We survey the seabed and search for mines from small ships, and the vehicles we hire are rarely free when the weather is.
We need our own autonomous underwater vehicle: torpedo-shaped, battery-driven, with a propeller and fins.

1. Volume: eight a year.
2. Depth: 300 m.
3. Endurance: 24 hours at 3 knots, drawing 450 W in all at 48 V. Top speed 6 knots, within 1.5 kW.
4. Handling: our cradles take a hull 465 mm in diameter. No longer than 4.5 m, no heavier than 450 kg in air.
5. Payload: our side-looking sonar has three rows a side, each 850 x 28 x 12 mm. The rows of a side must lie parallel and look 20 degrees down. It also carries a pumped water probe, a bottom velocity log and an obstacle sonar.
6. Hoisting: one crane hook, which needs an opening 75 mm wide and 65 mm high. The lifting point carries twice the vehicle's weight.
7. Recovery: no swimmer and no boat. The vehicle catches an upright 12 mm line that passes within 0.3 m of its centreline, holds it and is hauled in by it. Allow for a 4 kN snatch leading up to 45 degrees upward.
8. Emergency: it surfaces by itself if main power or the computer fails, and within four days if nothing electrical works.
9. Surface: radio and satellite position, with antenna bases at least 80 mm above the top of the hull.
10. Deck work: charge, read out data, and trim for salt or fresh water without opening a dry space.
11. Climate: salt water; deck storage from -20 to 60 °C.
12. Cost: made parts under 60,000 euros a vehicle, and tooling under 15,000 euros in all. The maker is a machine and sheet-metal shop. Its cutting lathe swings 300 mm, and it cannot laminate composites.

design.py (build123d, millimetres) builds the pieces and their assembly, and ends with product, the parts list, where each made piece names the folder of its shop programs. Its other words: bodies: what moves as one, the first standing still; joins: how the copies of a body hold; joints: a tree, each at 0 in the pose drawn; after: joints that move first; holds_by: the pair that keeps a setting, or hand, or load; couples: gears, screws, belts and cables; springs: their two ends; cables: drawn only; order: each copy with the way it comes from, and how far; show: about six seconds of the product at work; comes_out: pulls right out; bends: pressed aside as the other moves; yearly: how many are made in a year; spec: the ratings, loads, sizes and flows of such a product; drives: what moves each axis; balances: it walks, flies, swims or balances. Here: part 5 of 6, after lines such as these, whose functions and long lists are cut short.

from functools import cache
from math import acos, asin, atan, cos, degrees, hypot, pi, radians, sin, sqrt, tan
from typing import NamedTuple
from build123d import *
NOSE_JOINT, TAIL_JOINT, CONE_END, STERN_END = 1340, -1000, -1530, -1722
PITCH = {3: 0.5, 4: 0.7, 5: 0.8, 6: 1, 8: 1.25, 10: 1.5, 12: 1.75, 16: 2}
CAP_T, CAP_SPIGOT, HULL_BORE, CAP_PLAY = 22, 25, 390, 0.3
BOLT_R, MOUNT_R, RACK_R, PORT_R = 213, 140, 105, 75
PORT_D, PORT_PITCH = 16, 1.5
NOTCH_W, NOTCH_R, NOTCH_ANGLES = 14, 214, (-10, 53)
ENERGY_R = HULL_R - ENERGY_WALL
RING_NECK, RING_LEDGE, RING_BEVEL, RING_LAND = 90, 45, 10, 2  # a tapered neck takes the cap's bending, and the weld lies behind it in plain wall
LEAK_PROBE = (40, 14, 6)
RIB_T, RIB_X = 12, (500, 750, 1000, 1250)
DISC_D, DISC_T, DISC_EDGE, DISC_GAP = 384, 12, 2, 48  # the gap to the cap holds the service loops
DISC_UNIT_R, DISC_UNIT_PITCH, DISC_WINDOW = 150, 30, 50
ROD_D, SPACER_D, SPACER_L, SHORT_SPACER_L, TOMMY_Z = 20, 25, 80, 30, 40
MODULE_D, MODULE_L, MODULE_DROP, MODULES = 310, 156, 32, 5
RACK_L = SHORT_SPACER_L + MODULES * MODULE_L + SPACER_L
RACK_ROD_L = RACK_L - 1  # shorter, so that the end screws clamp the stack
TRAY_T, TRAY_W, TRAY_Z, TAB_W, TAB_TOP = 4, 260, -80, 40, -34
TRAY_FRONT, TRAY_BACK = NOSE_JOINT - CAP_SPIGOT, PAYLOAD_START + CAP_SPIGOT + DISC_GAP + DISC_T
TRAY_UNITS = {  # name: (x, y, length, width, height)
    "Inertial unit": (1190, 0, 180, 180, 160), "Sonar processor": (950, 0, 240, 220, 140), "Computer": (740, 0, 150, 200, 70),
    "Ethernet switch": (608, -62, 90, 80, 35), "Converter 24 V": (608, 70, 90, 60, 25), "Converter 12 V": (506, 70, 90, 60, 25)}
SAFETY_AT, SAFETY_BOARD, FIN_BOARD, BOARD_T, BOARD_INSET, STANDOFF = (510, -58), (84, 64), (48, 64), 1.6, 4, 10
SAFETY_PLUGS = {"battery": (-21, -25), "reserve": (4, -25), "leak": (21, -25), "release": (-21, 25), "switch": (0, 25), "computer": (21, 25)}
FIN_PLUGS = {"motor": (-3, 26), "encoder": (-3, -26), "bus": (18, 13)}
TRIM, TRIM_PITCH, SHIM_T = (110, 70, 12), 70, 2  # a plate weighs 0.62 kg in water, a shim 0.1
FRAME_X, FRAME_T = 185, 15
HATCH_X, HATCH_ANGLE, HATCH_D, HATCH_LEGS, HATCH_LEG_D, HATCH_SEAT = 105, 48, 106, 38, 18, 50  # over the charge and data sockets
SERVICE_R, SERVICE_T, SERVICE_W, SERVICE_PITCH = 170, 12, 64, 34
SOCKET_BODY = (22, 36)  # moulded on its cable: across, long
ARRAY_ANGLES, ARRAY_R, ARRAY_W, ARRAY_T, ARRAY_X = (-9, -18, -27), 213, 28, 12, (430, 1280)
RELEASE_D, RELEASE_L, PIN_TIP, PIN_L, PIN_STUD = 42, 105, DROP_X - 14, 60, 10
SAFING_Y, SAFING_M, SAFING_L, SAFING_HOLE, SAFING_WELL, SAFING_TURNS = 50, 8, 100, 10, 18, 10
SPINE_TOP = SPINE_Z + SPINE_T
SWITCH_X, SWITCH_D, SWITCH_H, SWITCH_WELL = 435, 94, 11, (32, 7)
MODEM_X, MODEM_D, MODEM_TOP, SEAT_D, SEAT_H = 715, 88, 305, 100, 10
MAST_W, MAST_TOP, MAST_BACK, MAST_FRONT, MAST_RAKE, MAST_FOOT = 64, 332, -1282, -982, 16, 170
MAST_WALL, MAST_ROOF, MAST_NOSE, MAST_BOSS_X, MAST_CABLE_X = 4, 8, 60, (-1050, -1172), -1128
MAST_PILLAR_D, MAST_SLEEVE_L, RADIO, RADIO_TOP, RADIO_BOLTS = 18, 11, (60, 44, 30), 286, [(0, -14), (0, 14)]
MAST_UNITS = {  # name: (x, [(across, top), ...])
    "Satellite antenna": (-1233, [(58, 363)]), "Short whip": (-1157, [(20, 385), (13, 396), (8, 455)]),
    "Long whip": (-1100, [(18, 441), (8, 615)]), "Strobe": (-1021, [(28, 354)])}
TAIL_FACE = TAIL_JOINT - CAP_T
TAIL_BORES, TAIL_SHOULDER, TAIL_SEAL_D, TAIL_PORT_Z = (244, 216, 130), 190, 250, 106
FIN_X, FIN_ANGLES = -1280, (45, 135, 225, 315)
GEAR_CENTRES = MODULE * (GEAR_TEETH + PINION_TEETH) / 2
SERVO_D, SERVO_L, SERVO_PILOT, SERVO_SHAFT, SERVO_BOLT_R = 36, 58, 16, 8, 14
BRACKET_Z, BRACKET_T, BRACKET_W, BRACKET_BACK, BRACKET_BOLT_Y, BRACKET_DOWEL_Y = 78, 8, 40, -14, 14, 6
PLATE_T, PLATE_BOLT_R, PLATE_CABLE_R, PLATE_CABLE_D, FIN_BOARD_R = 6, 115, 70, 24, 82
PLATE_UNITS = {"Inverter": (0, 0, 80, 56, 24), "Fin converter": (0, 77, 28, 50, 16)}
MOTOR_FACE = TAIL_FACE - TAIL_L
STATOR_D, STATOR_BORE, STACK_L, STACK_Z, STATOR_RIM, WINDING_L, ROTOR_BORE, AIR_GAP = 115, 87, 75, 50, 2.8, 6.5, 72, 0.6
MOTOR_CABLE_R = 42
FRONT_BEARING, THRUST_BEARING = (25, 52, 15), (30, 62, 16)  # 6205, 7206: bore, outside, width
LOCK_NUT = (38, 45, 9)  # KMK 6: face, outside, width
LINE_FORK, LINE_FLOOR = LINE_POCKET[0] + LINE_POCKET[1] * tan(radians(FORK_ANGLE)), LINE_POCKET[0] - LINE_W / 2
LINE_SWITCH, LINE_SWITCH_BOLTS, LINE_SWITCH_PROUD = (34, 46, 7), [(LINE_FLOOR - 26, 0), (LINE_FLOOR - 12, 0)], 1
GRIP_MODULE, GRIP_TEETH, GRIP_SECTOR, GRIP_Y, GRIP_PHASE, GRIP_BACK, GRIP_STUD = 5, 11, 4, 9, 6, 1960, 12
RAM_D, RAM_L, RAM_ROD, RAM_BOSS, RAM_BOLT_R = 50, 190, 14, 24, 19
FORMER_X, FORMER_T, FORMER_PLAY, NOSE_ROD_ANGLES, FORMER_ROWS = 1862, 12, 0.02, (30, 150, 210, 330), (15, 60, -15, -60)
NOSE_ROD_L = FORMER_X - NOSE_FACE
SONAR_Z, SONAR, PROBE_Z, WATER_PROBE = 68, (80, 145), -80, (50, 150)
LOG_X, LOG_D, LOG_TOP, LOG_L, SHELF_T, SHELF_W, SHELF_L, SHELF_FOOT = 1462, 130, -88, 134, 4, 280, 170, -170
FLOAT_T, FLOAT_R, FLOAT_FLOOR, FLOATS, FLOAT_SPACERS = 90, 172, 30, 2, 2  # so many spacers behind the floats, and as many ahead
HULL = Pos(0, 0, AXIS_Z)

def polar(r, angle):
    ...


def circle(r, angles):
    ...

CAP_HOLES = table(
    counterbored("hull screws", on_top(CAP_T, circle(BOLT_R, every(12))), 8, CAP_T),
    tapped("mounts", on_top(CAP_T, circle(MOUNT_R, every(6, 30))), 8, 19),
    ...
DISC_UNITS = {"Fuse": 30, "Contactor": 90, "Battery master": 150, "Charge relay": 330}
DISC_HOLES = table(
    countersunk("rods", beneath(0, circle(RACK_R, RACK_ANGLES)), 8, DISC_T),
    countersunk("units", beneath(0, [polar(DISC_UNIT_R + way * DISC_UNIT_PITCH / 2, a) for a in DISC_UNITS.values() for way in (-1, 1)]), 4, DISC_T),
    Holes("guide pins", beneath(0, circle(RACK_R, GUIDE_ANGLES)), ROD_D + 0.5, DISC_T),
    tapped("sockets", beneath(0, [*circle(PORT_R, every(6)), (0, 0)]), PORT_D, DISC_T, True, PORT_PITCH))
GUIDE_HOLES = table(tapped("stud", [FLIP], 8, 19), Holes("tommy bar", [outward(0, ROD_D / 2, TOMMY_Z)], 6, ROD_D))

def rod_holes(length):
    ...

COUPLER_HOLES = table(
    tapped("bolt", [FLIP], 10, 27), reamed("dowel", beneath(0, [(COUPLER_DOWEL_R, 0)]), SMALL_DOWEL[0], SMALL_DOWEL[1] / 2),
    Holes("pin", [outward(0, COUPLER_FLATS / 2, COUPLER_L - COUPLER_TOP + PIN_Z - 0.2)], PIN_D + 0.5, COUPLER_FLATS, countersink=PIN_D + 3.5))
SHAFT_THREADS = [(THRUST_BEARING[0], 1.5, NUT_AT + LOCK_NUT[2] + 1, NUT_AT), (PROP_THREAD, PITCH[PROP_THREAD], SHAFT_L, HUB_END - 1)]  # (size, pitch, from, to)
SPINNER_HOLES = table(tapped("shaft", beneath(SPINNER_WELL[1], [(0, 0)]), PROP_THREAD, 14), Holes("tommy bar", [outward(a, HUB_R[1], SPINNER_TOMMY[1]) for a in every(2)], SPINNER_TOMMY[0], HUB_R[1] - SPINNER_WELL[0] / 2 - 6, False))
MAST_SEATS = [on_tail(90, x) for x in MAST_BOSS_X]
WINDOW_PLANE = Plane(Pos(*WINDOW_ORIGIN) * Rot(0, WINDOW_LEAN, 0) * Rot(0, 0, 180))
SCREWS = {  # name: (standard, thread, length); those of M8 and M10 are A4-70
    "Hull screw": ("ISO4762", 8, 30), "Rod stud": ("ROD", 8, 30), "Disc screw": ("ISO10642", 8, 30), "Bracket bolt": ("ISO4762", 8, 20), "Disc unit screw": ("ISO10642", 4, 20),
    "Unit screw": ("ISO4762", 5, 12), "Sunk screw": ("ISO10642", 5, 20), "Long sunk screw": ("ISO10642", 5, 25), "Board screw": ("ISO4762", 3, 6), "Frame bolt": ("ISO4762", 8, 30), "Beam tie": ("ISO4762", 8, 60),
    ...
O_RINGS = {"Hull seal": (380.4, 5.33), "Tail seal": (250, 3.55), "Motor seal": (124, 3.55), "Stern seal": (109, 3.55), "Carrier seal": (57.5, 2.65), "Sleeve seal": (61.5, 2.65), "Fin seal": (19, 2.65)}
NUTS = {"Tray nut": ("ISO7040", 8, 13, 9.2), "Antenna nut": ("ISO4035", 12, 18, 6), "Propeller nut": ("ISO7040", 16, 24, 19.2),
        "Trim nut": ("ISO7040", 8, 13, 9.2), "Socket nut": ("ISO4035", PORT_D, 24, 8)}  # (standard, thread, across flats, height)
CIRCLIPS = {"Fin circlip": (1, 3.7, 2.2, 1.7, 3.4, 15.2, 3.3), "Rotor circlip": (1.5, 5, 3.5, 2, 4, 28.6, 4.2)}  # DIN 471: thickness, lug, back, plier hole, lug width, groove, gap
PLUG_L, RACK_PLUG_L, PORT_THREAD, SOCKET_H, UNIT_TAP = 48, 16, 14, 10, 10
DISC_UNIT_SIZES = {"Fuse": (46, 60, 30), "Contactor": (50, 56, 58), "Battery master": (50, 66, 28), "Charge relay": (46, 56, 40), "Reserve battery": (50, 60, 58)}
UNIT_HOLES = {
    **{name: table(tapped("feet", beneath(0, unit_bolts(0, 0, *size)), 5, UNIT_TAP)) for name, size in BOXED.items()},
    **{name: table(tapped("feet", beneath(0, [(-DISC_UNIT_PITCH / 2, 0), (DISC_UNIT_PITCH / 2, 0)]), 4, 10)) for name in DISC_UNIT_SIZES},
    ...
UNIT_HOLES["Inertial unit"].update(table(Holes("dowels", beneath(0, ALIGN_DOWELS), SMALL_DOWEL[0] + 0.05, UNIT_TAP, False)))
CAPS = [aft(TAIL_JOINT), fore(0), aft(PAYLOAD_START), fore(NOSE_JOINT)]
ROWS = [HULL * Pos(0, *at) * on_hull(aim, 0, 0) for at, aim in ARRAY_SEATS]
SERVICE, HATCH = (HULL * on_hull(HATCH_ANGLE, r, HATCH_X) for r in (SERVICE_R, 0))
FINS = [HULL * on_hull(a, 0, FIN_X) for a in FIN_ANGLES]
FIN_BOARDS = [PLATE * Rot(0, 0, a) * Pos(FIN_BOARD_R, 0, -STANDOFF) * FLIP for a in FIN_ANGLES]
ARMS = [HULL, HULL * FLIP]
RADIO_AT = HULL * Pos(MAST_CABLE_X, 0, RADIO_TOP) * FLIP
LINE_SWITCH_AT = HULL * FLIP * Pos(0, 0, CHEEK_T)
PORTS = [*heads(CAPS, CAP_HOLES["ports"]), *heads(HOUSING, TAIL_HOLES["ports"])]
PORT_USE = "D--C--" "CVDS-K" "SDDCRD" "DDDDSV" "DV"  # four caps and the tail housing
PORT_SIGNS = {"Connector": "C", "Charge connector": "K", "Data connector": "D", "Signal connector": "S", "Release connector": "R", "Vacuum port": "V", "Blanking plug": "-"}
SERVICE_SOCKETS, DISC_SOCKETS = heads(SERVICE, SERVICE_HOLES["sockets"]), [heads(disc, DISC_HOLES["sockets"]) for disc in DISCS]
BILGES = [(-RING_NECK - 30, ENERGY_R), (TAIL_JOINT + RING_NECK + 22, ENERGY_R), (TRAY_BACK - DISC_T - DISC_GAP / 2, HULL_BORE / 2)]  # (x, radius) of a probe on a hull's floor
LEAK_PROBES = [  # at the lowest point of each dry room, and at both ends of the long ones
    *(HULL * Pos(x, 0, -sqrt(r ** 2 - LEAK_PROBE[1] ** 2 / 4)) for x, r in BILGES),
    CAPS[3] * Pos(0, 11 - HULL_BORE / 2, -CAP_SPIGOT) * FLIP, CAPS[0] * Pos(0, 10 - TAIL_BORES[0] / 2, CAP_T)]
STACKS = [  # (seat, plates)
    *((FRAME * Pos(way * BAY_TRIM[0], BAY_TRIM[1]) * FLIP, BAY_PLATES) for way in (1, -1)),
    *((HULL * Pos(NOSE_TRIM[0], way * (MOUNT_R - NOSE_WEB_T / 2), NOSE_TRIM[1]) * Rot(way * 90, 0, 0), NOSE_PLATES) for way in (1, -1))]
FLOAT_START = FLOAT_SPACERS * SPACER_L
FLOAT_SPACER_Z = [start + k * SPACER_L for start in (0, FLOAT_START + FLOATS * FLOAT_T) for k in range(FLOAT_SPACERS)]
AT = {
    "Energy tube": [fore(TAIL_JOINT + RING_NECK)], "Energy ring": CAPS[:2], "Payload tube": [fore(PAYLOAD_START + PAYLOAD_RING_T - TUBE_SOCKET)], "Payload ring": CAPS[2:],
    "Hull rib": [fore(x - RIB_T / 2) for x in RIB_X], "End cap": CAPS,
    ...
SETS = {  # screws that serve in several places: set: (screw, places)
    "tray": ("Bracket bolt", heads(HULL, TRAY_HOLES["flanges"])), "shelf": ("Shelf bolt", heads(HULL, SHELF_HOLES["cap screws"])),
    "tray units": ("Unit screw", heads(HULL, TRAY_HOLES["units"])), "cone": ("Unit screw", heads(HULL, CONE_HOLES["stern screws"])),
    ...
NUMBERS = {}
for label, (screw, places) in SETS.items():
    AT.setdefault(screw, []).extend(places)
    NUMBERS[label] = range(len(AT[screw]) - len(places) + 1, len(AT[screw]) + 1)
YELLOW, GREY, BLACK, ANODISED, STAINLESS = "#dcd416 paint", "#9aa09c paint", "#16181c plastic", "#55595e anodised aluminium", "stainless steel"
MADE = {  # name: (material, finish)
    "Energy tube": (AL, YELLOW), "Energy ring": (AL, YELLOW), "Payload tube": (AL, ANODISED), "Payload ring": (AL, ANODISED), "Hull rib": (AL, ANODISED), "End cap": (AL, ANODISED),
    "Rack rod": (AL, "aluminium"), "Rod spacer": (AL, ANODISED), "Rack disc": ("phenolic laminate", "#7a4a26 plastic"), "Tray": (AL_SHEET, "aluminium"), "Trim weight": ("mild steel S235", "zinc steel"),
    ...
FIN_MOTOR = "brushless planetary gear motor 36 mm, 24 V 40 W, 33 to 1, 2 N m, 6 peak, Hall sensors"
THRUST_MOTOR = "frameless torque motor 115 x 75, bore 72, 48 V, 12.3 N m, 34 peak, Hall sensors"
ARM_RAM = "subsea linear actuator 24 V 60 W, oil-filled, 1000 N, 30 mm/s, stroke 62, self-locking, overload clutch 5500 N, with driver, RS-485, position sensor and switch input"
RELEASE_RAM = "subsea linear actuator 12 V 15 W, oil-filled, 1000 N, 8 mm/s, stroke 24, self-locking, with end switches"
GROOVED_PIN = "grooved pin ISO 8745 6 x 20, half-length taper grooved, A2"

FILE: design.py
FACE_SEAL = "mechanical face seal 28 mm, EN 12756, balanced, silicon carbide, 40 bar"
FIN_ENCODER = "absolute magnetic encoder 12 bit, 5 V, on-axis, with magnet 6 x 2.5"
THRUST_PAIR = "angular-contact ball bearing 7206 B, 30 x 62 x 16, ground for pairing"
BOUGHT = {  # name: (as sold, material, finish, grams)
    "Battery module": ("lithium-ion module 48 V 2.58 kWh, 310 x 156, with protection board and thermistor, UN 38.3", "lithium cells", "#2d5c9c plastic", 17000),
    "Fuse": ("bolt-in fuse 50 A 80 V DC in holder", "PBT-GF30 V0", BLACK, 120), "Contactor": ("DC contactor 100 A 80 V, coil 12 V 4 W", "PBT-GF30 V0", BLACK, 430),
    "Battery master": ("battery management master 48 V, RS-485, with 12 V 5 A standby output", "aluminium", "aluminium", 220), "Leak probe": ("stick-on leak probe, two electrodes, 5 V", "FR4", "red plastic", 6),
    "Charge relay": ("DC relay 50 A 80 V with blocking diode, coil 12 V 2 W", "PBT-GF30 V0", BLACK, 190),
    "Reserve battery": ("primary lithium battery 10.8 V 5.8 Ah, 2.5 A, in a case with tapped feet, with fuse and protection", "lithium cells", "#2d5c9c plastic", 260),
    "Radio head": ("potted radio head 24 V 6 W: satellite receiver and modem, wireless LAN and radio modem, three 50 ohm sockets, Ethernet, for 30 bar", "polyurethane", BLACK, 150),
    "Line switch": ("potted pressure-balanced push-bar switch 24 V 0.5 A, 5 N, for 30 bar", "polyurethane", BLACK, 20), "Arm buffer": ("rubber buffer 10 x 6, stud M4, stainless", "rubber EPDM", "black rubber", 2),
    "Inertial unit": ("fibre-optic inertial navigation unit 24 V 18 W", "aluminium", "#2b4a86 paint", 4500), "Sonar processor": ("synthetic aperture sonar processor 24 V 120 W, with blower", "aluminium", "#3a3d42 paint", 9000),
    "Computer": ("fanless vehicle computer 12 V 25 W", "aluminium", "#3a3d42 paint", 2200), "Ethernet switch": ("Ethernet switch, 8 ports, 12 V 5 W", "aluminium", "aluminium", 300),
    "Converter 24 V": ("isolated DC converter 48 V to 24 V 300 W, fused", "aluminium", "aluminium", 320), "Converter 12 V": ("isolated DC converter 48 V to 12 V 100 W, fused", "aluminium", "aluminium", 280),
    "Inverter": ("servo inverter 48 V, 35 A, 70 A peak in the phases, supply limited to 35 A, RS-485", "aluminium", "#b03028 paint", 260), "Fin converter": ("DC converter 48 V to 24 V 500 W, five fused outputs", "aluminium", BLACK, 85),
    "Data store": ("data store in a sealed canister, 4 TB, 12 V 5 W, Ethernet", "titanium", "titanium", 800), "Pinger": ("emergency pinger 37.5 kHz with its own cell", "aluminium", "orange paint", 200),
    "Modem": ("acoustic modem transducer 24 V 35 W", "polyurethane", "#33363a plastic", 1100), "Obstacle sonar": ("obstacle-avoidance sonar 24 V 12 W", "polyurethane", BLACK, 1300),
    "Water probe": ("pumped conductivity, temperature and depth probe 12 V 3 W, with intake and outlet pipes 12 x 8, cut to the skin", "titanium", "titanium", 760), "Velocity log": ("Doppler velocity log 500 kHz, 24 V 8 W", "titanium", "#8c2a22 plastic", 3200),
    "Sonar receiver": ("potted sonar receiver row 300 kHz on its rail", "polyurethane", BLACK, 1100), "Sonar transmitter": ("potted sonar transmitter 300 kHz on its rail", "polyurethane", BLACK, 1200),
    "Satellite antenna": ("potted satellite navigation and beacon antenna, stud M12", "polyurethane", BLACK, 160), "Short whip": ("potted wireless LAN whip, stud M12", "polyurethane", BLACK, 50),
    "Long whip": ("potted radio whip, stud M12", "polyurethane", BLACK, 90), "Strobe": ("potted strobe with its own cell, stud M12", "polycarbonate", "#2a2c30 plastic", 40),
    "Magnetic switch": ("potted latching reed switch 48 V 1 A", "polyurethane", BLACK, 10), "Anode": ("zinc anode 60 x 20", "zinc", "zinc", 330),
    "Connector": ("wet-mate bulkhead connector M16 x 1.5 with O-ring and keyed plug, two contacts of 50 A", "titanium", BLACK, 110), "Vacuum port": ("vacuum test port and pressure-relief valve M16 x 1.5 with O-ring and cap", "titanium", "red paint", 45),
    "Data connector": ("wet-mate Ethernet bulkhead connector M16 x 1.5 with O-ring and keyed plug, 13 contacts, 4 A", "titanium", BLACK, 110),
    "Signal connector": ("wet-mate bulkhead connector M16 x 1.5 with O-ring and keyed plug, 8 contacts, 5 A", "titanium", BLACK, 90),
    "Charge connector": ("wet-mate bulkhead connector M16 x 1.5 with O-ring and keyed plug, two contacts of 50 A and a pilot", "titanium", BLACK, 110),
    "Release connector": ("wet-mate bulkhead connector M16 x 1.5 with O-ring and keyed plug, 3 contacts, 5 A", "titanium", BLACK, 80),
    "Charge socket": ("wet-mate in-line socket moulded on its cable, for 30 bar, barrel M16 x 1.5, with dummy plug, two contacts of 50 A and a pilot", "titanium", BLACK, 100),
    "Data socket": ("wet-mate in-line Ethernet socket moulded on its cable, for 30 bar, barrel M16 x 1.5, with dummy plug, 13 contacts, 4 A", "titanium", BLACK, 100),
    "Rack socket": ("panel socket M16 x 1.5 with keyed plug, two contacts of 50 A", "PBT-GF30 V0", BLACK, 30),
    "Signal socket": ("panel socket M16 x 1.5 with coded plug, a key of its own for each lead, 13 contacts, 5 A", "PBT-GF30 V0", BLACK, 25),
    "Blanking plug": ("screw plug M16 x 1.5 with O-ring", "titanium", "titanium", 30), "Oil plug": ("screw plug M6 with O-ring", "stainless steel 316", STAINLESS, 5),
    "Mast sleeve": ("compression limiter M6, 6.4 x 8 x 11", "stainless steel 316", STAINLESS, 1.6), "Hatch sleeve": ("compression limiter M6, 6.4 x 8 x 50", "stainless steel 316", STAINLESS, 7.2),
    "Standoff": ("hexagon standoff M3 x 10, male-female", "brass", "brass", 2), "Mast insert": ("INSERT M6x12", "brass", "brass", 1), "Mast nut": ("CLINCH M6", "stainless steel 316", STAINLESS, 2.3),
    "Fin motor": (FIN_MOTOR, "steel", "steel", 290), "Fin motor shaft": (FIN_MOTOR, "steel", "steel", 20), "Fin encoder": (FIN_ENCODER, "FR4", "green", 5), "Encoder magnet": ("MAGNET 6x2.5", "neodymium", "nickel", 0.5),
    "Fin bush": ("flanged plain bush 20 x 23 x 16.5, flange 30, plastic", "acetal (POM)", "#d8c878 plastic", 3), "Fin washer": ("ptfe washer 20.2 x 30 x 0.3", "PTFE", "white plastic", 0.3),
    "Thrust washer": ("thrust washer 20.2 x 30 x 1, filled PTFE", "PTFE", "#3a3d42 plastic", 0.9), "Wave washer": ("wave spring washer for bearing 6205, 51.6 x 43.5 x 0.6, 100 N", "spring steel", "blackened steel", 2.85),
    "Fin key": ("parallel key DIN6885 A 5 x 5 x 10", "steel C45", "steel", 2), "Shaft key": ("parallel key DIN6885 A 8 x 7 x 40, stainless", "stainless steel 316", STAINLESS, 17),
    "Propeller key": ("parallel key DIN6885 A 6 x 6 x 40, stainless", "stainless steel 316", STAINLESS, 11),
    "Fin circlip": ("shaft circlip DIN 471 16 x 1, groove 15.2 x 1.1", "spring steel", "blackened steel", 0.76), "Rotor circlip": ("shaft circlip DIN 471 30 x 1.5, groove 28.6 x 1.6", "spring steel", "blackened steel", 3),
    "Stator": (THRUST_MOTOR, "laminated silicon steel and copper", "copper", 2150), "Rotor": (THRUST_MOTOR, "steel ring with neodymium magnets", "nickel", 1000),
    "Front bearing inner": ("BEARING 6205", "steel", "steel", 45), "Front bearing outer": ("BEARING 6205", "steel", "steel", 85), "Thrust bearing inner": (THRUST_PAIR, "steel", "steel", 70), "Thrust bearing outer": (THRUST_PAIR, "steel", "steel", 130),
    "Bearing nut": ("self-locking bearing nut KMK 6, M30 x 1.5, 45 x 9", "steel", "steel", 50), "Lip seal": ("pressure rotary shaft seal 28 x 38 x 7, PTFE lip in a rubber-covered case, 50 bar", "rubber FKM", "black rubber", 9),
    "Face seal seat": (FACE_SEAL, "silicon carbide", "#303234 plastic", 25), "Face seal head": (FACE_SEAL, "stainless steel 316", STAINLESS, 130), "Propeller washer": ("thick washer DIN 7349 M16, 17 x 40 x 6, A4", "stainless steel 316", STAINLESS, 48),
    "Float washer": ("ISO7089 M8", "stainless steel 316", STAINLESS, 1.8), "Arm actuator": (ARM_RAM, "titanium", "titanium", 1100), "Arm actuator rod": (ARM_RAM, "stainless steel 316", STAINLESS, 180),
    "Release actuator": (RELEASE_RAM, "titanium", "titanium", 480), "Release actuator rod": (RELEASE_RAM, "stainless steel 316", STAINLESS, 30),
    "Grommet": ("rubber grommet for a 24 mm hole, 24 x 18, 6 mm panel", "rubber", "black rubber", 3),
    "Dowel": (GROOVED_PIN, "stainless steel 304", STAINLESS, 4.4), "Stop pin": (GROOVED_PIN, "stainless steel 304", STAINLESS, 4.4),
    "Small dowel": ("grooved pin ISO 8745 4 x 12, half-length taper grooved, A2", "stainless steel 304", STAINLESS, 1.2),

    "Arm bush": ("flanged plain bush 16 x 18 x 6, flange 24, plastic", "acetal (POM)", "#d8c878 plastic", 0.7),
    "Locator beacon": ("potted satellite locator beacon with its own cells and receiver, wakes at the surface, 30 days, for 30 bar; socket M12 for the antenna, and a through port", "polyurethane", BLACK, 280),
    "Depth switch": ("sealed pressure switch 12 V 3 A, closes at 0.2 bar, for 30 bar, with bypass diode and two moulded leads", "titanium", "titanium", 150),
    "Corroding bolt": ("galvanic timed-release bolt M10 x 40, magnesium, parts after 3 days in sea water; a new one for each dive", "magnesium", "#b8b8b0 paint", 9)}


def point(place, *at):
    return [round(v, 3) for v in (place * Pos(*(at or (0, 0, 0)))).position]


def heading(place, *way):
    return [round(b - a, 4) for a, b in zip(place.position, (place * Pos(*(way or (0, 0, 1)))).position)]


def thread(male, d, pitch, z0, z1, place=Location()):
    return {"male": male, "d": d, "pitch": pitch, "from": point(place, 0, 0, z0), "to": point(place, 0, 0, z1)}


def threads(holes):
    return [thread(False, g.d, g.pitch, 0, -g.depth, place) for g in holes.values() if g.pitch for place in g.places]


THREADS = {
    **{name: threads(holes) for name, holes in UNIT_HOLES.items()},
    **{name: [thread(True, PORT_D, PORT_PITCH, 0, -PORT_THREAD)] for name in (*PORT_SIGNS, "Rack socket", "Signal socket")},
    **{name: [thread(True, PORT_D, PORT_PITCH, -2, PORT_THREAD)] for name in ("Charge socket", "Data socket")}, "Corroding bolt": [thread(True, 10, PITCH[10], 0, -SCREWS["Eye bolt"][2])],
    **{name: [thread(True, 12, PITCH[12], -2, -MAST_ROOF - 10)] for name in MAST_UNITS},
    "Oil plug": [thread(True, 6, PITCH[6], 0, -10)], "Release actuator rod": [thread(True, 5, PITCH[5], 0, -PIN_STUD)], "Arm actuator rod": [thread(True, 8, PITCH[8], 0, GRIP_STUD)],
    "Bearing nut": [thread(False, THRUST_BEARING[0], 1.5, 0, LOCK_NUT[2])], "Arm buffer": [thread(True, 4, PITCH[4], 0, -6)],
    "Propeller shaft": [thread(True, *size) for size in SHAFT_THREADS], "Spinner": threads(SPINNER_HOLES),
    "End cap": threads(CAP_HOLES), "Rack rod": threads(rod_holes(RACK_ROD_L)), "Nose rod": threads(rod_holes(NOSE_ROD_L)),
    "Guide pin": threads(GUIDE_HOLES), "Rack disc": threads(DISC_HOLES), "Coupler": threads(COUPLER_HOLES)}
THREADS["Standoff"].append(thread(True, 3, PITCH[3], 0, -6))
PIECES = {
    **{name: {"folder": name.lower().replace(" ", "_"), "material": material, "finish": finish} for name, (material, finish) in MADE.items()},
    **{name: {"bought": sold, "material": material, "finish": finish, "grams": grams} for name, (sold, material, finish, grams) in BOUGHT.items()},
    **{name: {"bought": f"{standard} M{m}x{length}", "material": "stainless steel 316", "finish": YELLOW if name in ("Skin screw", "Nose screw") else STAINLESS} for name, (standard, m, length) in SCREWS.items()},
    **{name: {"bought": f"{standard} M{m}", "material": "stainless steel 316", "finish": STAINLESS} for name, (standard, m, *_) in NUTS.items()},
    **{name: {"bought": f"ORING {bore}x{cord}", "material": "rubber NBR", "finish": "black rubber"} for name, (bore, cord) in O_RINGS.items()}}
PIECES["Socket nut"]["bought"] += f"x{PORT_PITCH}"
PIECES["Safing screw"]["finish"] = "red paint"
for name, listed in THREADS.items():
    PIECES[name]["threads"] = listed
for name in (*CIRCLIPS, "Grommet", "Wave washer"):
    PIECES[name]["flexible"] = True

FORWARD, BACK, UP, DOWN = [1, 0, 0], [-1, 0, 0], [0, 0, 1], [0, 0, -1]
FOUR = range(1, 5)


def names(name, numbers=None):
    return [f"{name}-{n}" for n in numbers or range(1, len(AT[name]) + 1)]


def share(name, k, of=4):
    """The numbers of the copies that belong to the k-th of so many like assemblies."""
    count = len(AT[name]) // of
    return range((k - 1) * count + 1, k * count + 1)


def set_of(label):
    return names(SETS[label][0], NUMBERS[label])


def put(name, numbers=None, way=1, travel=None):
    """Steps that bring these copies in against their own z (1), along it (-1), or from a direction of the hull."""
    steps, travel = {}, travel or SCREWS[name][2] + 6
    for n in numbers or range(1, len(AT[name]) + 1):
        side = way if isinstance(way, list) else heading(AT[name][n - 1], 0, 0, way)
        steps.setdefault(tuple(round(v, 3) + 0 for v in side), {"put": [], "from": side, "travel": travel})["put"].append(f"{name}-{n}")
    return list(steps.values())


def screw_in(label, k=1, of=1):
    count = len(NUMBERS[label]) // of
    return put(SETS[label][0], NUMBERS[label][(k - 1) * count:k * count])


def stick_in(k, way):
    """A leak probe goes in at a hull's open end and down onto its floor."""
    return [{"put": [f"Leak probe-{k}"], "path": [[0, 0, 40], [160 * way, 0, 0]]}]


def first(*copies):
    return [{"put": list(copies)}]


def bring(copies, way, travel):
    return [{"put": copies.split(", "), "from": way, "travel": travel}]


def group(name, *steps):
    return [{"group": name, "steps": [step for some in steps for step in some]}]


def ports_of(start, end):
    """The fittings of the ports from start to end."""
    return [step for name, sign in PORT_SIGNS.items() if sign in PORT_USE[start:end]
            for step in put(name, range(PORT_USE[:start].count(sign) + 1, PORT_USE[:end].count(sign) + 1), travel=20)]


def fitted_cap(k):
    return first(f"End cap-{k}") + put("Hull seal", [2 * k - 1], -1, 30) + put("Hull seal", [2 * k], -1, 20) + ports_of(6 * k - 6, 6 * k)


def close_cap(k):
    return put("Hull screw", share("Hull screw", k))


def guide_pins(k):
    return put("Rod stud", range(5 + 3 * k, 8 + 3 * k)) + put("Guide pin", share("Guide pin", k, 2), travel=20)


def shoes(k):
    return put("Dowel", range(4 + 3 * k, 7 + 3 * k), travel=15) + put("Beam shoe", share("Beam shoe", k, 2), travel=20) + screw_in("shoes", k, 2)


def float_on(name, k, sleeves, way, travel):
    label = f"{name.lower()} {k}"
    return group(label, first(f"{name}-{k}"), put("Float sleeve", share("Float sleeve", sleeves), travel=90)) + bring(f"@{label}", way, travel)


def float_spacers(k):
    return put("Rod spacer", [4 + 2 * k, 5 + 2 * k], travel=NOSE_ROD_L + 10 - FLOAT_SPACER_Z[k])


def stacks(stud, which):
    """Studs, plates, shims and nuts of these stacks of ballast."""
    before, plates = [sum(count for _, count in STACKS[:k]) for k in which], STACKS[which[0]][1]
    return (put(stud, travel=20) + [step for n in range(plates) for step in put("Trim weight", [k + n + 1 for k in before], travel=SCREWS[stud][2] - (n + 1) * TRIM[2])]
            + put("Trim shim", [k + 1 for k in which], travel=30) + put("Trim nut", [2 * k + n for k in which for n in (1, 2)], travel=30))


def fin_cartridge(k):
    return group(
        f"fin cartridge {k}", first(f"Fin sleeve-{k}"), put("Fin seal", [2 * k - 1], -1, 35), put("Fin seal", [2 * k], 1, 35), put("Fin bush", share("Fin bush", k), 1, 20), put("Stop pin", [k], 1, 15), put("Sleeve seal", [k], -1, 25),
        put("Thrust washer", [k], 1, 10), put("Fin shaft", [k], 1, 90), put("Encoder magnet", [k], -1, 10), put("Fin washer", [k], -1, 25), put("Fin key", [k], 1, 10), put("Fin gear", [k], -1, 25), put("Fin circlip", [k], -1, 10))


def servo(k):
    out = heading(FINS[k - 1])
    return group(
        f"servo {k}", first(f"Servo bracket-{k}"), put("Small dowel", [2 * k - 1, 2 * k], travel=10), bring(f"Fin motor-{k}, Fin motor shaft-{k}", heading(FINS[k - 1], 0, 0, -1), 35), screw_in("servos", k, 4),
        bring(f"Pinion-{k}", out, 25), put("Pinion screw", share("Pinion screw", k)), bring(f"Fin encoder-{k}", out, 10), put("Encoder screw", share("Encoder screw", k)))


def capture_arm(k, side):
    return group(f"{side} arm", first(f"Capture arm-{k}"), put("Arm bush", share("Arm bush", k, 2), 1, 10), bring(f"Arm paddle-{k}", heading(ARMS[k - 1], 0, 1, 0), 30), screw_in(f"{side} paddle"))


# Screws, studs, spinner and gripper rack go on with threadlocker, which also seals the wet threads; the skins' screws are only snug; the propeller nut is tightened to 30 N m, and the weight is raised on a jack
# The chamber between the shaft's seals is filled three quarters with oil, so that its air takes up the warming. A closing cap, the tail and the mast are plugged in while they stand off by their leads' slack.
ORDER = [    # the energy section
    *first("Energy tube-1"), *put("Energy frame", [1], 1, 360), *put("Energy frame", [2], -1, 360), *put("Rack rail", travel=1000), *put("Energy ring", travel=RING_NECK + 10), *put("Dowel", [1, 2], travel=15), *stick_in(1, 1), *stick_in(2, -1),
    *group("power disc", first("Rack disc-1"), *(put(name, travel=20) for name in DISC_UNITS), put("Disc unit screw", range(1, 9)), put("Rack socket", [1], travel=20), put("Signal socket", [1, 2], travel=20)),
    *group("battery rack", fitted_cap(2), put("Rod stud", [1, 2, 3]), put("Rack rod", travel=20), put("Short spacer", travel=RACK_L + 10),
           *(put("Battery module", [k + 1], travel=RACK_L - k * MODULE_L) for k in range(MODULES)), put("Rod spacer", [1, 2, 3], travel=SPACER_L + 10), bring("@power disc", BACK, 90), put("Disc screw", [1, 2, 3])),
    *bring("@battery rack", FORWARD, 1000), *close_cap(2),
    *group("aft cap", fitted_cap(1), put("Dowel", [5, 6], travel=15), guide_pins(1), put("Leak probe", [5], travel=10)), *bring("@aft cap", BACK, 120), *close_cap(1),
    # the centre bay
    *group("weight", first("Drop weight-1"), group("coupler", first("Coupler-1"), put("Small dowel", [11], travel=10)), bring("@coupler", UP, 100), put("Corroding bolt", travel=46), put("Weight lid", way=-1, travel=15), screw_in("lid"),
           put("Drop spring", travel=130)),
    *group("canister", first("Release block-1"), put("Canister", way=-1, travel=10), screw_in("canister"), bring("@weight", DOWN, 150), put("Safing screw", travel=SAFING_L + 30)),
    *group("release", first("Load frame-1"), bring("Release actuator-1, Release actuator rod-1", FORWARD, 70), screw_in("release"), put("Release pin", way=-1, travel=20),
           *(put(name, travel=10) for name in ("Data store", "Depth switch", "Pinger")), put("Store screw"), bring("@canister", BACK, 110), screw_in("block"),
           group("service plate", first("Service plate-1"), *(put(name, way=-1, travel=PLUG_L + 20) for name in ("Charge socket", "Data socket")), put("Socket nut", travel=PLUG_L + 5)), bring("@service plate", BACK, 10), put("Service screw"),
           *(float_on("Bay float", k, k + 2, FORWARD, 120) for k in (1, 2)), put("Float washer", range(3, 7), travel=10), screw_in("bay floats"), stacks("Trim stud", (0, 1)), put("Bay beam", travel=70), put("Beam tie")),
    *put("Anode", [1, 2], travel=10), *screw_in("anodes", 1, 2), *shoes(1), *bring("@release", FORWARD, 80), *put("Shoe bolt", share("Shoe bolt", 1, 2)),
    # the payload hull
    *group("payload hull", first("Payload tube-1"), *(put("Hull rib", [k + 1], travel=NOSE_JOINT - x) for k, x in enumerate(RIB_X)), put("Payload ring", travel=15), put("Dowel", [3, 4], travel=15), stick_in(3, -1),
           group("payload rack", fitted_cap(4), put("Leak probe", [4], travel=10), put("Small dowel", [12, 13], travel=10),
                 group("tray", first("Tray-1"), put("Small dowel", [14, 15], travel=10), put("Standoff", FOUR, travel=10), put("Safety board", travel=10), put("Board screw", FOUR),
                       group("tray disc", first("Rack disc-2"), put("Reserve battery", travel=10), put("Disc unit screw", [9, 10]), put("Rack socket", [2], travel=20), put("Signal socket", range(3, 9), travel=20)),
                       bring("@tray disc", BACK, 30), put("Disc screw", [4, 5]), put("Tray nut", travel=20)),
                 bring("@tray", BACK, 20), screw_in("tray"), *(put(name, travel=20) for name in TRAY_UNITS), screw_in("tray units")),
           bring("@payload rack", FORWARD, 1000), close_cap(4),
           group("bay cap", fitted_cap(3), guide_pins(2)), bring("@bay cap", BACK, 120), close_cap(3), put("Anode", [3, 4], travel=10), screw_in("anodes", 2, 2), shoes(2)),
    *bring("@payload hull", FORWARD, 80), *put("Shoe bolt", share("Shoe bolt", 2, 2)),
    # the tail: the thruster's leads are threaded through the servo plate as it goes in, and plugged in from the open front
    *group("shaft line", first("Propeller shaft-1"), *(bring(f"Thrust bearing inner-{k}, Thrust bearing outer-{k}", BACK, 230) for k in (1, 2)), put("Bearing nut", travel=200),
           group("stern tube", first("Stern tube-1"), put("Stern seal", way=-1, travel=40)), bring("@stern tube", FORWARD, 450), put("Shaft key", travel=10),
           group("rotor", first("Rotor hub-1"), put("Rotor", way=-1, travel=90)), bring("@rotor", FORWARD, 230), put("Rotor circlip", way=-1, travel=150), bring("Front bearing inner-1, Front bearing outer-1", FORWARD, 110),
           group("seal carrier", first("Seal carrier-1"), put("Lip seal", travel=45), put("Carrier seal", way=-1, travel=15)), bring("@seal carrier", BACK, 200), screw_in("carrier"),
           bring("Face seal seat-1, Face seal head-1", BACK, 155), put("Oil plug", travel=20)),
    *group("thruster", first("Motor housing-1"), put("Wave washer", travel=190), put("Stator", travel=140), bring("@shaft line", BACK, 290), screw_in("stern"), put("Motor seal", way=-1, travel=110)),
    *group("servo cartridge", first("Servo plate-1"), put("Grommet", travel=15), *(put(name, travel=10) for name in PLATE_UNITS), put("Inverter screw"), *(servo(k) + bring(f"@servo {k}", BACK, 20) for k in FOUR), screw_in("brackets"),
           put("Standoff", range(5, 21), travel=10), put("Fin driver", travel=10), put("Board screw", range(5, 21))),
    *group("tail housing", first("Tail housing-1"), put("Small dowel", [9, 10], travel=200), bring("@thruster", BACK, 100), screw_in("motor"), bring("@servo cartridge", FORWARD, 300), screw_in("plate"), ports_of(24, 26),
           bring("Tail seal-1", FORWARD, 10)),
    *bring("@tail housing", BACK, 70), *screw_in("tail"),
    *float_on("Tail float", 1, 1, [0, -1, 0], 230), *float_on("Tail float", 2, 2, [0, 1, 0], 230),
    *put("Float washer", [1, 2], travel=10), *screw_in("floats"), *put("Anode", [5, 6], travel=10), *put("Anode bolt"),
    *(step for k in FOUR for step in fin_cartridge(k) + bring(f"@fin cartridge {k}", heading(FINS[k - 1]), 50)), *screw_in("sleeves"),
    *group("tail cone", first("Tail cone-1"), put("Mast nut", travel=10), bring("Stern float-1", FORWARD, 530)), *bring("@tail cone", BACK, 900), *screw_in("cone rim"), *screw_in("cone"), *bring("Stern fairing-1", BACK, 310), *screw_in("fairing"),
    *group("mast", first("Mast-1"), put("Mast insert", travel=20), put("Mast sleeve", way=-1, travel=15), *(put(name, travel=25) for name in MAST_UNITS), put("Antenna nut", [2, 3], travel=MAST_TOP - MAST_FOOT),
           put("Locator beacon", travel=MAST_TOP - MAST_FOOT), [{"put": ["Antenna nut-1"], "path": [[0, 0, -50], [20, 0, -110]]}], put("Radio head", travel=100), put("Radio screw")),
    *bring("@mast", heading(MAST_SEATS[0]), 40), *put("Mast screw", travel=130),
    *(step for k in FOUR for step in group(f"fin {k}", first(f"Fin-{k}"), put("Fin spar", [k], -1, 110)) + bring(f"@fin {k}", heading(FINS[k - 1]), 50)), *put("Spar screw", travel=220),
    *put("Propeller key", travel=10), *group("propeller", first("Propeller hub-1"), put("Blade", travel=50), put("Blade screw")), *bring("@propeller", BACK, 125),
    *put("Propeller washer", travel=50), *put("Propeller nut", travel=50), *put("Spinner", travel=50),
    # the nose
    *bring("Log shelf-1", FORWARD, 60), *screw_in("shelf"), *put("Velocity log", travel=30), *screw_in("log"), *put("Rod stud", range(4, 8)), *put("Nose rod", travel=20),
    *(step for k in range(FLOAT_SPACERS) for step in float_spacers(k)), *(step for k in range(FLOATS) for step in put("Nose float", [k + 1], travel=NOSE_ROD_L + 10 - FLOAT_START - k * FLOAT_T)),
    *(step for k in range(FLOAT_SPACERS) for step in float_spacers(FLOAT_SPACERS + k)), *put("Dowel", [13, 14], travel=15),
    *group("gripper", first("Former-1"), put("Arm buffer", travel=30), bring("Arm actuator-1, Arm actuator rod-1", BACK, 110), put("Ram screw"), bring("Gripper rack-1", FORWARD, 20),
           group("deck", first("Deck-1"), put("Deck knee", way=DOWN, travel=10)), bring("@deck", FORWARD, 10), put("Deck screw"), screw_in("knees"),
           bring("Probe cheek-1", FORWARD, 200), *(capture_arm(k, side) + bring(f"@{side} arm", heading(ARMS[k - 1], 0, 1, 0), 100) for k, side in ((1, "left"), (2, "right"))),
           put("Arm pivot", travel=30), bring("Probe cheek-2", UP, 20), put("Probe bolt"), screw_in("jaws"), put("Line switch", travel=10), screw_in("line switch"),
           put("Obstacle sonar", travel=20), put("Water probe", travel=20), screw_in("sensors"), put("Nose web", way=BACK, travel=10), screw_in("webs"), stacks("Nose stud", (2, 3))),
    *bring("@gripper", FORWARD, NOSE_ROD_L + 20), *screw_in("former"),
    *group("upper nose", first("Upper nose-1"), bring("Nose window-1", heading(Location(WINDOW_PLANE), 0, 0, -1), 20)), *bring("@upper nose", UP, 260), *bring("Lower nose-1", DOWN, 260), *screw_in("nose rim"), *put("Nose screw"),
    # arrays, deck fittings and skins
    *put("Sonar receiver", travel=25), *put("Sonar transmitter", travel=25), *put("Array screw"),
    *group("spine", first("Spine-1"), put("Modem seat", travel=10), put("Modem", travel=10), screw_in("modem"), put("Modem guard", way=UP, travel=90), screw_in("guards"),
           group("switch", first("Switch cover-1"), put("Magnetic switch", way=-1, travel=10)), bring("@switch", UP, 10), put("Switch screw")),
    *bring("@spine", UP, 20), *put("Spine screw"), *put("Top skin", travel=230), *screw_in("top skin"), *put("Bottom skin", travel=110), *screw_in("bottom skin"), *put("Flank panel", travel=50), *put("Panel screw"),
    *group("hatch", first("Service hatch-1"), put("Hatch sleeve", way=-1, travel=HATCH_SEAT + 5)), *bring("@hatch", heading(HATCH), 70), *put("Hatch screw"),
    *group("eye", first("Eye base-1"), put("Eye hoop", travel=30), bring("Eye gusset-1", BACK, 60)), *bring("@eye", UP, 20), *put("Eye bolt")]

# ---- Cables, with their corners given from the hull's axis
POWER, SIGNAL, WET = "orange rubber", "grey rubber", "black rubber"


LOOP_R, LOOP_ASIDE = 33, 14


def run_of(d, finish, through):
    return {"d": d, "finish": finish, "through": [["hull", [round(v, 2) for v in at], [round(v, 3) for v in way]] for at, way in through]}


def cable(d, finish, *corners):
    """Straight runs between the corners, with bends of 3.3 diameters."""
    stops = [Vector(point(HULL, *corner)) for corner in corners]
    ways = [(b - a).normalized() for a, b in zip(stops, stops[1:])]
    through = [(stops[0], ways[0])]
    for corner, come, go in zip(stops[1:], ways, ways[1:]):
        cut = 3.3 * d * tan(radians(come.get_angle(go)) / 2)
        through += [(corner - come * cut, come), (corner + go * cut, go)]
    return run_of(d, finish, [*through, (stops[-1], ways[-1])])


def looped(d, finish, start, end, side, back=22.5):
    """A lead along the hull with one slack turn, so far back from its end and toward this angle: the joint opens by 200 mm before it is unplugged."""
    way = 1 if end[0] > start[0] else -1
    frame = HULL * Location(Plane((end[0] - way * back, *end[1:]), (0, *polar(1, side)), (way, 0, 0)))
    turn = [(point(frame, LOOP_R * (1 - u), share * LOOP_ASIDE, LOOP_R * v), heading(frame, v, 0, u)) for share, (u, v) in zip((1, 1, 0.5, 0, 0), circle(1, range(0, 361, 90)))]
    return run_of(d, finish, [(point(HULL, *start), (way, 0, 0)), *turn, (point(HULL, *end), (way, 0, 0))])


def plug(cap, angle, wet, aside=0):
    """The wet or the dry end of a cap's connector."""
    x, y = polar(PORT_R, angle)
    return point(HULL.inverse() * CAPS[cap], x + aside, y, CAP_T + (PLUG_L if wet else -PORT_THREAD))


def socket(cap, angle, inner, aside=0):
    """The inner or the outer end of the rack's socket that faces this port of a closing cap; without an angle, of the middle one."""
    x, y = (0, 0) if angle is None else polar(PORT_R, angle)
    return point(HULL.inverse() * CAPS[cap], x + aside, y, -CAP_SPIGOT - DISC_GAP + (-PORT_THREAD if inner else RACK_PLUG_L))


def pigtail(d, finish, cap, angle):
    return looped(d, finish, plug(cap, angle, False), socket(cap, angle, False), 180 - angle)


def on(place, *at):
    return point(HULL.inverse() * place, *at)


def probe_top(k, x=0):
    return on(LEAK_PROBES[k], x, 0, LEAK_PROBE[2])


def lead(at, length):
    """An end, and the corner that lies so far from it along x."""
    return [at, (at[0] + length, *at[1:])]


def unit_top(name, x=0, y=0):
    at_x, at_y, *_, height = TRAY_UNITS[name]
    return at_x + x, at_y + y, TRAY_Z + height


def safety_plug(name):
    return SAFETY_AT[0] + SAFETY_PLUGS[name][0], SAFETY_AT[1] + SAFETY_PLUGS[name][1], TRAY_Z + STANDOFF + BOARD_T


def above(at, z):
    return at[0], at[1], z


def span(d, finish, start, end, z):
    """Up from one unit, across at this height, and down into another."""
    return cable(d, finish, start, above(start, z), above(end, z), end)


def drop(d, finish, port, end):
    """From a socket's inner end, level to over a unit, and down into it."""
    return cable(d, finish, *lead(port, 2.5 * d + 8), above(end, port[2]), end)


TERMINALS = [-CAP_SPIGOT - SHORT_SPACER_L - (k + 0.5) * MODULE_L for k in range(MODULES)]
TERMINAL_Z, DISC_FACE, RACK_FRONT = MODULE_D / 2 - MODULE_DROP + 8, -CAP_SPIGOT - RACK_L, -CAP_SPIGOT - SHORT_SPACER_L / 2
BILGE_Z = LEAK_PROBE[2] / 2 - ENERGY_R
UNDER_DISC, BEHIND_DISC = -201, socket(0, None, False)[0] - 15


def to_front(angle, y, z):
    """Along the battery at y and z, and across its front into a port of the cap that carries it."""
    return [(RACK_FRONT, y, z), *lead(plug(1, angle, False), RACK_FRONT - CAP_T + PORT_THREAD)[::-1]]


ENERGY_CABLES = [
    *(cable(d, finish, (a - 20, y, TERMINAL_Z), (b + 20, y, TERMINAL_Z)) for a, b in zip(TERMINALS, TERMINALS[1:]) for d, finish, y in ((10, POWER, 18), (5, SIGNAL, -18))),
    *(cable(d, finish, (TERMINALS[-1], way * 35, TERMINAL_Z), (TERMINALS[-1], way * 100, TERMINAL_Z), (TERMINALS[-1] - 40, way * 130, 75), (DISC_FACE + SOCKET_H + DISC_UNIT_SIZES[unit][2], way * 130, 75))
      for d, finish, way, unit in ((10, POWER, 1, "Fuse"), (5, SIGNAL, -1, "Battery master"))),
    cable(10, POWER, (DISC_FACE + 15, 115, 101), (DISC_FACE + 15, 87, 150), (DISC_FACE + 15, 28, 150)),
    cable(4, SIGNAL, (DISC_FACE + 15, -113.4, 103.6), (DISC_FACE + 15, -87, 150), (DISC_FACE + 15, -28, 150)),
    cable(10, POWER, (DISC_FACE + 45, 21, 125), (DISC_FACE + 45, 21, 70), *lead(socket(0, 180, True), 43)[::-1]), pigtail(10, POWER, 0, 180),
    cable(10, POWER, *lead((DISC_FACE + SOCKET_H + DISC_UNIT_SIZES["Contactor"][2], 0, 150), 45), (-700, 40, 165), *to_front(0, 40, 165)),
    cable(3, SIGNAL, (BILGES[0][0] - LEAK_PROBE[0] / 2, 0, BILGE_Z), (BILGES[1][0] + LEAK_PROBE[0] / 2, 0, BILGE_Z)),
    cable(3, SIGNAL, probe_top(1, -10), above(probe_top(1, -10), UNDER_DISC), (BEHIND_DISC, 0, UNDER_DISC), (BEHIND_DISC, 20, -130), (BEHIND_DISC, 20, -60), *lead(socket(0, None, False), -15)[::-1]),
    cable(3, SIGNAL, *lead(socket(0, None, True), 58), *lead((DISC_FACE + DISC_UNIT_SIZES["Battery master"][2], -113, 65), 32)[::-1]),
    cable(6, SIGNAL, (DISC_FACE + DISC_UNIT_SIZES["Battery master"][2], -147, 85), *to_front(180, -147, 85)),
    cable(8, POWER, (DISC_FACE + 15, 145, 49), (DISC_FACE + 15, 173, 0), (DISC_FACE + 15, 144, -51)),
    cable(3, SIGNAL, (DISC_FACE + 10, -146.4, 46.4), (DISC_FACE + 10, -160, 20), (DISC_FACE + 10, -135, -100), (DISC_FACE + 40, 0, -150), (DISC_FACE + 30, 100, -127), (DISC_FACE + 30, 116, -99.3)),
    cable(8, POWER, (DISC_FACE + DISC_UNIT_SIZES["Charge relay"][2], 143, -90), (DISC_FACE + 55, 143, -90), (DISC_FACE + 80, 149, -108), *to_front(300, 149, -108)),
    cable(8, SIGNAL, *lead(socket(0, 0, True), 43), (DISC_FACE + 45, -60, 170), *to_front(120, -60, 170)), pigtail(8, SIGNAL, 0, 0)]
DECK_NOTCH, SOCKET_END = NOTCH_R + NOTCH_W / 2 - 0.5, -SERVICE_T - SOCKET_BODY[1]
BAY_CABLES = [
    *(cable(d, WET, *lead(plug(1, a, True), 35), (FRAME_X - 25, way * 45, 5), (FRAME_X + 15, way * 45, 5), *lead(plug(2, 180 - a, True), -35)[::-1]) for d, a, way in ((10, 0, 1), (6, 180, -1))),
    cable(8, WET, plug(1, 120, True), plug(2, 60, True)),
    cable(6, WET, *lead(plug(2, 240, True), -42), (240, 45.9, -134.2)), cable(6, WET, (215, 37.5, -138), (215, 13.8, -110.8)),
    cable(4, WET, *lead(plug(2, 120, True, 4.5), -60), (222, 15.9, 92.5)),
    cable(8, WET, *lead(plug(1, 300, True), 35), *(on(SERVICE_SOCKETS[0], 0, 0, z) for z in (-95, SOCKET_END))),
    cable(6, WET, *(on(SERVICE_SOCKETS[1], 0, 0, z) for z in (SOCKET_END, -110)), (FRAME_X + 15, 0, 10), *lead(plug(2, 300, True), -35)[::-1]),
    *(cable(4, WET, *lead(plug(2, 120, True, aside), -back), (282 - back, *polar(90, turn)), (298, *polar(90, turn)), (298, *polar(DECK_NOTCH, a)),
            (x - 35, *polar(DECK_NOTCH, a)), (x, *polar(212, 66)), (x, *polar(209, 78)), (x, 0, 207), (x, 0, z))
      for aside, back, turn, a, x, z in ((0, 32, 36, 53.8, SWITCH_X, SPINE_TOP), (-4.5, 20, 32, 52.2, MODEM_X, SPINE_TOP + SEAT_H)))]
PAYLOAD_CABLES = [
    *(pigtail(d, finish, 2, a) for d, finish, a in ((6, SIGNAL, 0), (8, SIGNAL, 60), (6, SIGNAL, 120), (10, POWER, 180), (4, SIGNAL, 240), (5, SIGNAL, 300))),
    cable(10, POWER, *lead(socket(2, 180, True), 45), unit_top("Converter 12 V", -22, 5)),
    cable(8, POWER, (551, 70, TRAY_Z + 12), (563, 70, TRAY_Z + 12)),
    drop(6, SIGNAL, socket(2, 0, True), safety_plug("battery")),
    drop(8, SIGNAL, socket(2, 60, True), unit_top("Computer", -45, -40)),
    drop(5, SIGNAL, socket(2, 120, True, -3), unit_top("Computer", -45, 40)),
    drop(3, SIGNAL, socket(2, 120, True, 4), safety_plug("switch")),
    cable(4, SIGNAL, *lead(socket(2, 240, True), 15), (454, 15, -25), above(safety_plug("release"), -25), safety_plug("release")),
    cable(5, SIGNAL, *lead(socket(2, 300, True), 18), (457, -20, -14), (540, -8, -14), above(unit_top("Ethernet switch", -25, 25), -14), unit_top("Ethernet switch", -25, 25)),
    cable(3, SIGNAL, probe_top(2, -10), above(probe_top(2, -10), -160), (probe_top(2, -10)[0], 16, -130), (probe_top(2, -10)[0], 16, -85), (probe_top(2, -10)[0], 0, -40), *lead(socket(2, None, False), -18)[::-1]),
    drop(3, SIGNAL, socket(2, None, True), safety_plug("leak")),
    cable(3, SIGNAL, *(on(LEAK_PROBES[3], -x, 0, LEAK_PROBE[2] / 2) for x in (LEAK_PROBE[0] / 2, 35)), (1312, -80, -170), (1294, -140, -115), (1294, -140, -10), (560, -140, -10), *(
        (safety_plug("leak")[0] + 3, y, z) for y, z in ((-110, -10), (safety_plug("leak")[1], -10), safety_plug("leak")[1:]))),
    cable(4, POWER, (TRAY_BACK + SOCKET_H + DISC_UNIT_SIZES["Reserve battery"][2], 0, DISC_UNIT_R), (530, 0, DISC_UNIT_R), (530, -83, 110), above(safety_plug("reserve"), 30), safety_plug("reserve")),
    span(4, SIGNAL, safety_plug("computer"), unit_top("Computer", -60, -15), 15),
    span(5, POWER, unit_top("Converter 12 V", 28, -18), unit_top("Computer", -60, 15), 22),
    span(4, POWER, unit_top("Converter 24 V", -25, 0), unit_top("Computer", -60, 75), 10),
    span(6, POWER, unit_top("Converter 24 V", 25, 18), unit_top("Sonar processor", -90, 88), 90),
    span(4, POWER, unit_top("Converter 24 V", 20, -20), unit_top("Inertial unit", -60, 60), 110),
    span(5, SIGNAL, unit_top("Ethernet switch", 30, -5), unit_top("Computer", -60, -67), 12),
    span(5, SIGNAL, unit_top("Ethernet switch", 30, -28), unit_top("Sonar processor", -90, -90), 85),
    span(5, SIGNAL, unit_top("Ethernet switch", -25, -15), unit_top("Inertial unit", -60, -60), 110),
    *(cable(7, SIGNAL, (1070, way * 100, 0), (1288, way * 100, 0), *lead(plug(3, a, False), -26)[::-1]) for a, way in ((0, 1), (180, -1))),
    *(cable(5, SIGNAL, unit_top("Computer", 45, y), above(unit_top("Computer", 45, y), 128), (1298, y, 128), *lead(plug(3, a, False), -50)[::-1]) for a, y in ((60, 37.5), (120, -37.5))),
    cable(5, SIGNAL, (770, -100, -45), (770, -119, -45), (1298, -119, -45), *lead(plug(3, 240, False), -50)[::-1])]
NOSE_CABLES = [
    *(cable(5, WET, *lead(plug(3, a, True), 24), (1434, polar(120, a)[0], polar(DECK_NOTCH, notch)[1]), *((x, *polar(DECK_NOTCH, notch)) for x in (1434, ARRAY_X[1])))
      for a, notch in ((0, NOTCH_ANGLES[0]), (180, 180 - NOTCH_ANGLES[0]))),
    *(cable(4, WET, *lead(on(ROWS[k], x, 0, ARRAY_T / 2), way), *lead(on(ROWS[k + 1], x, 0, ARRAY_T / 2), way)[::-1]) for side in (0, 3) for k, x, way in ((side, ARRAY_X[0], -18), (side + 1, ARRAY_X[1], 18))),
    cable(6, WET, *lead(plug(3, 60, True), 24), (1434, 78, 22), (1905, 78, 22), (1905, 32.9, 45.2)),
    cable(5, WET, *lead(plug(3, 120, True, 3), 22), (1432, -25, 5), (LOG_X, 0, -30), (LOG_X, 0, LOG_TOP)),
    cable(4, WET, *lead(plug(3, 120, True, -4), 22), (1432, -70, -10), (1600, -50, -45), (1800, 0, PROBE_Z), (FORMER_X + FORMER_T, 0, PROBE_Z)),
    cable(5, WET, *lead(plug(3, 240, True), 90), (1610, 0, 0), (FORMER_X - RAM_L, 0, 0)),
    cable(3, WET, *(on(LINE_SWITCH_AT, LINE_FLOOR - 30, 8, z) for z in (LINE_SWITCH[2], 22)), (1935, -24, -36), (1935, -24, 2), (1895, -72, 12), (1830, -72, 12), (1830, -24.6, 4.1))]
PLATE_FACE = TAIL_FACE - TAIL_SHOULDER + PLATE_T

INVERTER_TOP, PORT_X, WINDING_X = PLATE_FACE + PLATE_UNITS["Inverter"][4], TAIL_FACE - TAIL_PORT_Z, MOTOR_FACE - STACK_Z + WINDING_L
BOARD_FACE = PLATE_FACE + STANDOFF + BOARD_T


def fin_plug(k, name, lift=0):
    return point(HULL.inverse() * FIN_BOARDS[k], *FIN_PLUGS[name], BOARD_T + lift)


def to_drive(k, name, d, y, z, *inward):
    """From a fin's driver through the plate's side hole to its motor or encoder; inward: (x, aside, radius) in the fin's frame."""
    board = next(n for n in range(4) if (FIN_BOARDS[n].position - FINS[k].position).dot(Vector(heading(FINS[k]))) > FIN_BOARD_R - 1)
    side, up = (1 if v > 0 else -1 for v in polar(1, FIN_ANGLES[k]))
    ends = [point(HULL.inverse() * FINS[k], x, side * up * aside, r) for x, aside, r in inward]
    return cable(d, SIGNAL, fin_plug(board, name), fin_plug(board, name, 5 * d), (BOARD_FACE + 5 * d, side * y, up * z), (ends[0][0], side * y, up * z), *ends)


CONVERTER_TOP, SIDE_PORT, STUD_END = PLATE_FACE + PLATE_UNITS["Fin converter"][4], PORTS[24], MAST_TOP - MAST_ROOF - 10
TAIL_CABLES = [
    *(looped(d, finish, (INVERTER_TOP, y, 12), plug(0, a, True), side) for d, finish, a, y, side in ((10, POWER, 180, 28, 90), (6, SIGNAL, 0, -28, 270))),
    cable(3, SIGNAL, *lead(probe_top(4), -12), (TAIL_FACE - 18, -67, -7.5)),
    cable(6, POWER, (PLATE_FACE + 9, 0, 28), (PLATE_FACE + 9, 0, 52)),
    *(cable(d, finish, *lead((INVERTER_TOP, y, -16), 110), (INVERTER_TOP + 110, y, -PLATE_CABLE_R), (-1268, y, -PLATE_CABLE_R), (-1296, way * MOTOR_CABLE_R, 0), (-1356, way * MOTOR_CABLE_R, 0), (WINDING_X, way * 49.5, 0))
      for d, finish, y, way in ((8, POWER, 4, 1), (4, SIGNAL, -6, -1))),
    *(cable(5, POWER, (CONVERTER_TOP, y, z), (BOARD_FACE + rise, y, z), *((BOARD_FACE + rise, *by) for by in past), (BOARD_FACE + rise, *fin_plug(k, "bus")[1:]), fin_plug(k, "bus"))
      for k, y, z, rise, past in ((0, -7, 92, 32, []), (1, 7, 92, 32, []), (2, 7, 62, 40, [(55, 35)]), (3, -7, 62, 40, [(-55, 35)]))),
    *(to_drive(k, "motor", 4, PLATE_CABLE_R - 4, 5.5, (GEAR_CENTRES, SERVO_D / 2, 50)) for k in range(4)),
    *(to_drive(k, "encoder", 3, PLATE_CABLE_R + 5, 4, (0, 44, BRACKET_Z + BRACKET_T + 2), (0, 18, BRACKET_Z + BRACKET_T + 2)) for k in range(4)),
    cable(5, SIGNAL, (CONVERTER_TOP + SOCKET_H, 0, 77), (PORT_X, 0, 77), (PORT_X, -60, 60), *(on(SIDE_PORT, 0, 0, z) for z in (-42, -PORT_THREAD))),
    cable(6, WET, *(on(SIDE_PORT, 0, 0, z) for z in (PLUG_L, PLUG_L + 32)), *((-1215, *polar(172, a)) for a in (160, 125, 90)), (MAST_CABLE_X, 0, 172), on(RADIO_AT, 0, 0, RADIO[2] + SOCKET_H)),
    *(cable(3, WET, (x + aside, 0, RADIO_TOP), (x, 0, STUD_END)) for (x, _), aside in ((MAST_UNITS["Short whip"], 4), (MAST_UNITS["Long whip"], -4))),
    cable(3, WET, *lead((MAST_CABLE_X - RADIO[0] / 2, 16, RADIO_TOP - 10), MAST_UNITS["Satellite antenna"][0] + 15 - MAST_CABLE_X + RADIO[0] / 2))]
CABLES = ENERGY_CABLES + BAY_CABLES + PAYLOAD_CABLES + NOSE_CABLES + TAIL_CABLES

product = {
    "name": "Survey underwater vehicle",
    "yearly": 8,
    "pieces": PIECES,
